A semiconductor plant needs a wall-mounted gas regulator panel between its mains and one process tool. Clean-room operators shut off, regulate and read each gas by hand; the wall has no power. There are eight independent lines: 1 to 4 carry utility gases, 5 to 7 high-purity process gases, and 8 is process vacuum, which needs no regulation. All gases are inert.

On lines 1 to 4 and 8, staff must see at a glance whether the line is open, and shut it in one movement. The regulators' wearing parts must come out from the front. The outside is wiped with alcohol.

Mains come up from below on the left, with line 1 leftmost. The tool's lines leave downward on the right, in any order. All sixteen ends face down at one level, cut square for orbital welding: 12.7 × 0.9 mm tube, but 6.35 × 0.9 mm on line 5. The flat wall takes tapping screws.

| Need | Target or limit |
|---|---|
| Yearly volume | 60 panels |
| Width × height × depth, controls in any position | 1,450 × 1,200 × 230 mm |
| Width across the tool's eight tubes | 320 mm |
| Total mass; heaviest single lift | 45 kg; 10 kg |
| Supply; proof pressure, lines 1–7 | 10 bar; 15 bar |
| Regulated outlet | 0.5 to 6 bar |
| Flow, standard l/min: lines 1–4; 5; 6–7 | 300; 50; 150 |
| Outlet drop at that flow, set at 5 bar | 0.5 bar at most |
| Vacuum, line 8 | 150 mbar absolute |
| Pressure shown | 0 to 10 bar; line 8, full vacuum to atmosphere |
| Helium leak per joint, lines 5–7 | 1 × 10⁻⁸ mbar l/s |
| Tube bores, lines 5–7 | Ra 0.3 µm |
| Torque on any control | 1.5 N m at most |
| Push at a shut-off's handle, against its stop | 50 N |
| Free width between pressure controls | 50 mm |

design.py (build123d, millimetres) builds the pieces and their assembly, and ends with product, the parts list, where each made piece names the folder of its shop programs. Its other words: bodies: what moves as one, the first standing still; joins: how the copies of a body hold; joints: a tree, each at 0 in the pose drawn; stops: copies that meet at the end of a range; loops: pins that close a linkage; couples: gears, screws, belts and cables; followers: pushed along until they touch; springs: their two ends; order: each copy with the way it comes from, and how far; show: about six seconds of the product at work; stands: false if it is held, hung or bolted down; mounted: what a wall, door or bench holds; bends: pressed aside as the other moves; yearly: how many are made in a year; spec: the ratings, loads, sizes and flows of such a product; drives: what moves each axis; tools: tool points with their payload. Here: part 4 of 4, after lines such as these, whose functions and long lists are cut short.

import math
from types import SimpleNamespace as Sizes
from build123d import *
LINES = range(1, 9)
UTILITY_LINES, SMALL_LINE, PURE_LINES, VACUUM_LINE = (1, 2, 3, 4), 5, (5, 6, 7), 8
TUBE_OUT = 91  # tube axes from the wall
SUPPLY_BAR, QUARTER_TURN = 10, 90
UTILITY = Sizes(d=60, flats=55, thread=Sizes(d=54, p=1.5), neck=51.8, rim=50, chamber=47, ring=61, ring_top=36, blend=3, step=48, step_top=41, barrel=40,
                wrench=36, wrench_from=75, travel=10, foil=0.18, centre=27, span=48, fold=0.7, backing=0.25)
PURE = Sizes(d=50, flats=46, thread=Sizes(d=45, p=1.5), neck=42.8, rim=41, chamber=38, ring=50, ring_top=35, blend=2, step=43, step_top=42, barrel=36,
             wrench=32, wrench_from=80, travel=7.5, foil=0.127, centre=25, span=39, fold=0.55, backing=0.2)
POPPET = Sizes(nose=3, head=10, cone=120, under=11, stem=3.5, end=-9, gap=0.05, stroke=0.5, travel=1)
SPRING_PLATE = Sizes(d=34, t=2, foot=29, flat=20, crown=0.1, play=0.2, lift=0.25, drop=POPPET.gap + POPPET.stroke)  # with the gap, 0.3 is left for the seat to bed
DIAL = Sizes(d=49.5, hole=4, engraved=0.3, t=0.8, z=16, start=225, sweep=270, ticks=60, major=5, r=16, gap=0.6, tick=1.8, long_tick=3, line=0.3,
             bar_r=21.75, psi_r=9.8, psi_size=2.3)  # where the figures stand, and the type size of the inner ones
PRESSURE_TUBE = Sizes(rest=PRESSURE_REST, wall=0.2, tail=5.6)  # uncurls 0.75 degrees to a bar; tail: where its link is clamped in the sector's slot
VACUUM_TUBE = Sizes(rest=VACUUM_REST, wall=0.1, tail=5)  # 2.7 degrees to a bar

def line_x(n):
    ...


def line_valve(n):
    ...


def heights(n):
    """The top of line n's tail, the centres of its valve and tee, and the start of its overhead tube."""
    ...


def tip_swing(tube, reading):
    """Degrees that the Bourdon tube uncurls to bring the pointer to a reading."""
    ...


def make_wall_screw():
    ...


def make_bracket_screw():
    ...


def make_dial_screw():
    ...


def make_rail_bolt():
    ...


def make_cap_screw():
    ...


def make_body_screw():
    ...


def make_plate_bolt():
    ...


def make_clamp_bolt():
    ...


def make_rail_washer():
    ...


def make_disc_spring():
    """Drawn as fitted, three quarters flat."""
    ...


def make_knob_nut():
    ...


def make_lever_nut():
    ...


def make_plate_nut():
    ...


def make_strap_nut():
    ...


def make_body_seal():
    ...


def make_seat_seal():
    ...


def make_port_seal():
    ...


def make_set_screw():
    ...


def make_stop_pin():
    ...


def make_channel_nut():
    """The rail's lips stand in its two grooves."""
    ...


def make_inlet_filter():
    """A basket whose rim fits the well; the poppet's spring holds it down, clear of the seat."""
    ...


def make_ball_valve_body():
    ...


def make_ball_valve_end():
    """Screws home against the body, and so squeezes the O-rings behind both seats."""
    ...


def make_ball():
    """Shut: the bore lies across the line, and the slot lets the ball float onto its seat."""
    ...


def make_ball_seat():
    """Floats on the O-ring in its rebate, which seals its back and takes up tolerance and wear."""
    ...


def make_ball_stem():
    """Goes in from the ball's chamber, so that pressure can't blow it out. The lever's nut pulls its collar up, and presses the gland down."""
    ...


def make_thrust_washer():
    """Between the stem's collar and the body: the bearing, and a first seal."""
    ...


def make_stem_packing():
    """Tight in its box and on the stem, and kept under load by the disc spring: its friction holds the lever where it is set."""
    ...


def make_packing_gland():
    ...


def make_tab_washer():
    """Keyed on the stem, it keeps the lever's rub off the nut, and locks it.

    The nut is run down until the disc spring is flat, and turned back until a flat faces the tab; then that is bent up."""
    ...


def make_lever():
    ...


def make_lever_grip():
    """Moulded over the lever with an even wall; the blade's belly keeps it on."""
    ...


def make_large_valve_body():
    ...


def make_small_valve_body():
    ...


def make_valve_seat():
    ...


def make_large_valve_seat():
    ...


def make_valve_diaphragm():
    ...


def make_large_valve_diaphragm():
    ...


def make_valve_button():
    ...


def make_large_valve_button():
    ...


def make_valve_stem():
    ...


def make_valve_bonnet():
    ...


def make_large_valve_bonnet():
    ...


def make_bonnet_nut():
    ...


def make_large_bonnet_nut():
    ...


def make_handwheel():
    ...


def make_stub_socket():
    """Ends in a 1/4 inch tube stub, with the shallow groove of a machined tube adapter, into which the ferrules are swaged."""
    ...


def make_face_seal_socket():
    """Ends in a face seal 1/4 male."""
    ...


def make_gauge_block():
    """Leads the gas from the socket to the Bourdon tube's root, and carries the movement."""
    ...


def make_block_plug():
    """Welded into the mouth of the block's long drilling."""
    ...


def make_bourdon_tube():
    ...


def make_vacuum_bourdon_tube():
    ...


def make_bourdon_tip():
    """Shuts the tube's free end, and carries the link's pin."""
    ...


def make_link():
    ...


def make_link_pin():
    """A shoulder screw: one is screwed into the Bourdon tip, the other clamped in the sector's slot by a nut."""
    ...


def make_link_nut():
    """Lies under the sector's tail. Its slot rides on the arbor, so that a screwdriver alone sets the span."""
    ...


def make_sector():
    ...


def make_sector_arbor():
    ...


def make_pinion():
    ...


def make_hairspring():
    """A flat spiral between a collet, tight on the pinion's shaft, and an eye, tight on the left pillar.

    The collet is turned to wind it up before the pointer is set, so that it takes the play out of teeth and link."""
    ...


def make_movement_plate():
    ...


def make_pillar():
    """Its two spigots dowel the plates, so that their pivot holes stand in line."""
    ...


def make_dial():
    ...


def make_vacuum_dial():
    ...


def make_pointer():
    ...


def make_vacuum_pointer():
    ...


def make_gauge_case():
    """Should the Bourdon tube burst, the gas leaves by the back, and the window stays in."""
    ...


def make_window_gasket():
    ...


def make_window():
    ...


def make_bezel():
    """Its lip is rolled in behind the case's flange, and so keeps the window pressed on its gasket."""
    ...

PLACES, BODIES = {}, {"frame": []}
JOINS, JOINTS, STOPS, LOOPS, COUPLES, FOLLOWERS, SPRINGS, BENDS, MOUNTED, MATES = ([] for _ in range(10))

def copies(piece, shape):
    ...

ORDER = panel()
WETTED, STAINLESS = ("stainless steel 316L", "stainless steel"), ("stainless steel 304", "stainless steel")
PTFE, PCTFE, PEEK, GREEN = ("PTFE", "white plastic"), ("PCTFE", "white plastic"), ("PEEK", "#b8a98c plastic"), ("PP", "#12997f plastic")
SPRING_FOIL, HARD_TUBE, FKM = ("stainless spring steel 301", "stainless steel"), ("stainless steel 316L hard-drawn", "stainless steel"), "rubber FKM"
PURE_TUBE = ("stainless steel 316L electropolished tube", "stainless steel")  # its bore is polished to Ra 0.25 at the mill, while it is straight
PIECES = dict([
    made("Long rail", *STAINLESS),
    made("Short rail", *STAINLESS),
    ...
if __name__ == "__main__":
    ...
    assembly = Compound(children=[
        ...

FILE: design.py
        *copies("Ball valve body", make_ball_valve_body()),  # Ball valve body
        *copies("Ball valve end", make_ball_valve_end()),  # Ball valve end
        *copies("Ball", make_ball()),  # Ball
        *copies("Ball seat", make_ball_seat()),  # Ball seat
        *copies("Ball stem", make_ball_stem()),  # Ball stem
        *copies("Thrust washer", make_thrust_washer()),  # Thrust washer
        *copies("Stem packing", make_stem_packing()),  # Stem packing
        *copies("Packing gland", make_packing_gland()),  # Packing gland
        *copies("Lever", make_lever()),  # Lever
        *copies("Lever grip", make_lever_grip()),  # Lever grip
        *copies("Tab washer", make_tab_washer()),  # Tab washer
        *copies("Large valve body", make_large_valve_body()),  # Large valve body
        *copies("Small valve body", make_small_valve_body()),  # Small valve body
        *copies("Valve seat", make_valve_seat()),  # Valve seat
        *copies("Large valve seat", make_large_valve_seat()),  # Large valve seat
        *copies("Valve diaphragm", make_valve_diaphragm()),  # Valve diaphragm
        *copies("Large valve diaphragm", make_large_valve_diaphragm()),  # Large valve diaphragm
        *copies("Valve button", make_valve_button()),  # Valve button
        *copies("Large valve button", make_large_valve_button()),  # Large valve button
        *copies("Valve stem", make_valve_stem()),  # Valve stem
        *copies("Valve bonnet", make_valve_bonnet()),  # Valve bonnet
        *copies("Large valve bonnet", make_large_valve_bonnet()),  # Large valve bonnet
        *copies("Bonnet nut", make_bonnet_nut()),  # Bonnet nut
        *copies("Large bonnet nut", make_large_bonnet_nut()),  # Large bonnet nut
        *copies("Blue handwheel", make_handwheel()),  # Blue handwheel
        *copies("Black handwheel", make_handwheel()),  # Black handwheel
        *copies("Stub socket", make_stub_socket()),  # Stub socket
        *copies("Face seal socket", make_face_seal_socket()),  # Face seal socket
        *copies("Gauge block", make_gauge_block()),  # Gauge block
        *copies("Block plug", make_block_plug()),  # Block plug
        *copies("Bourdon tube", make_bourdon_tube()),  # Bourdon tube
        *copies("Vacuum Bourdon tube", make_vacuum_bourdon_tube()),  # Vacuum Bourdon tube
        *copies("Bourdon tip", make_bourdon_tip()),  # Bourdon tip
        *copies("Link", make_link()),  # Link
        *copies("Link pin", make_link_pin()),  # Link pin
        *copies("Link nut", make_link_nut()),  # Link nut
        *copies("Sector", make_sector()),  # Sector
        *copies("Sector arbor", make_sector_arbor()),  # Sector arbor
        *copies("Pinion", make_pinion()),  # Pinion
        *copies("Movement plate", make_movement_plate()),  # Movement plate
        *copies("Pillar", make_pillar()),  # Pillar
        *copies("Dial", make_dial()),  # Dial
        *copies("Vacuum dial", make_vacuum_dial()),  # Vacuum dial
        *copies("Pointer", make_pointer()),  # Pointer
        *copies("Vacuum pointer", make_vacuum_pointer()),  # Vacuum pointer
        *copies("Gauge case", make_gauge_case()),  # Gauge case
        *copies("Window gasket", make_window_gasket()),  # Window gasket
        *copies("Window", make_window()),  # Window
        *copies("Bezel", make_bezel()),  # Bezel
        *copies("Inlet filter", make_inlet_filter()),  # Inlet filter
        *copies("Hairspring", make_hairspring()),  # Hairspring
        *copies("Channel nut", make_channel_nut()),  # Channel nut
        *copies("Body seal", make_body_seal()),  # Body seal
        *copies("Seat seal", make_seat_seal()),  # Seat seal
        *copies("Port seal", make_port_seal()),  # Port seal
        *copies("Wall screw", make_wall_screw()),  # Wall screw
        *copies("Rail bolt", make_rail_bolt()),  # Rail bolt
        *copies("Plate bolt", make_plate_bolt()),  # Plate bolt
        *copies("Rail washer", make_rail_washer()),  # Rail washer
        *copies("Clamp bolt", make_clamp_bolt()),  # Clamp bolt
        *copies("Strap nut", make_strap_nut()),  # Strap nut
        *copies("Plate nut", make_plate_nut()),  # Plate nut
        *copies("Bracket screw", make_bracket_screw()),  # Bracket screw
        *copies("Cap screw", make_cap_screw()),  # Cap screw
        *copies("Body screw", make_body_screw()),  # Body screw
        *copies("Knob nut", make_knob_nut()),  # Knob nut
        *copies("Disc spring", make_disc_spring()),  # Disc spring
        *copies("Lever nut", make_lever_nut()),  # Lever nut
        *copies("Stop pin", make_stop_pin()),  # Stop pin
        *copies("Set screw", make_set_screw()),  # Set screw
        *copies("Dial screw", make_dial_screw()),  # Dial screw
    ])

GAS_LINES = [n for n in LINES if n != VACUUM_LINE]
OPEN = {n: {f"valve {n}": 0 if n in PURE_LINES else QUARTER_TURN} for n in LINES}
SHUT = {n: {f"valve {n}": line_valve(n).turn if n in PURE_LINES else 0} for n in LINES}
SET_KNOBS = {f"knob {n}": 360 * (4.8 if n in PURE_LINES else 6.3) for n in GAS_LINES}
SET_LIFT = 0.15  # of the poppets under flow; so many turns then balance the reading
SET_READING, VACUUM_READING = 122, 22.5  # about 4.4 bar, and -0.75 bar


def gas_lines(**values):
    """The same move on every line that has a regulator."""
    return {f"{name} {n}": value for n in GAS_LINES for name, value in values.items()}


def valves(state):
    """All shut-off valves; the vacuum gauge answers its own."""
    moves = {name: value for n in LINES for name, value in state[n].items()}
    return {**moves, f"bourdon {VACUUM_LINE}": tip_swing(VACUUM_TUBE, VACUUM_READING) if state is OPEN else 0}


def flow(n):
    """From just inside the stick's inlet fitting to just inside its outlet fitting."""
    z, inside = heights(n), 30 if n in PURE_LINES else -15
    regulator_open = {} if n == VACUUM_LINE else {f"diaphragm {n}": SPRING_PLATE.drop, f"poppet {n}": POPPET.stroke}
    return {"of": "air" if n == VACUUM_LINE else "nitrogen", "bar": 1 if n == VACUUM_LINE else SUPPLY_BAR,
            "in": [line_x(n), -TUBE_OUT, z.tail + inside], "out": [line_x(n), -TUBE_OUT, z.overhead - inside],
            "open": {**OPEN[n], **regulator_open}, "shut": {**SHUT[n], **regulator_open}}


product = {
    "name": "Eight-line gas regulator panel",
    "yearly": 60,
    "pieces": PIECES,
    "bodies": BODIES,
    "joins": JOINS,
    "joints": JOINTS,
    "stops": STOPS,
    "loops": LOOPS,
    "couples": COUPLES,
    "followers": FOLLOWERS,
    "springs": SPRINGS,
    "bends": BENDS,
    "drives": [],  # worked by hand and by the gas alone
    "tools": [],
    "order": ORDER,
    "show": [{"move": valves(OPEN), "seconds": 1.3},
             {"move": {**SET_KNOBS, **gas_lines(diaphragm=POPPET.gap + SET_LIFT, poppet=SET_LIFT, bourdon=tip_swing(PRESSURE_TUBE, SET_READING))}, "seconds": 3},
             {"move": {**valves(SHUT), **gas_lines(bourdon=0)}, "seconds": 1.7}],
    "stands": False,
    "mounted": MOUNTED,
    "spec": {
        "grams": 38000,
        "bar": SUPPLY_BAR,
        "mbar": 150,
        "watts": 0,
        "meets": ["N2", "Ar", "He", "dry air"],
        "wetted": [f"{name}-1" for name, piece in PIECES.items() if piece.get("material") in (WETTED[0], PURE_TUBE[0], HARD_TUBE[0], SPRING_FOIL[0], PTFE[0], PCTFE[0], FKM)],
        "vacuum": ["Vacuum tail-1", f"Overhead tube {VACUUM_LINE}-1", "Vacuum Bourdon tube-1"],
        "loads": [{"in": f"{family} regulator body-1", "bar": SUPPLY_BAR} for family in ("Utility", "Large", "Small")] + [{"joint": "valve 1", "newtons": 50}],
        "work": [{"drive": "knob 1", "by": "hand", "out": "button 1", "travel": UTILITY.travel, "newtons": 880},
                 {"drive": "knob 6", "by": "hand", "out": "button 6", "travel": PURE.travel, "newtons": 660},
                 {"drive": "bourdon 1", "by": "fluid", "out": "pointer 1", "travel": DIAL.sweep}],
        "range_c": [-10, 60],
        "mates": MATES,
        "flows": [flow(n) for n in LINES],
    },
}
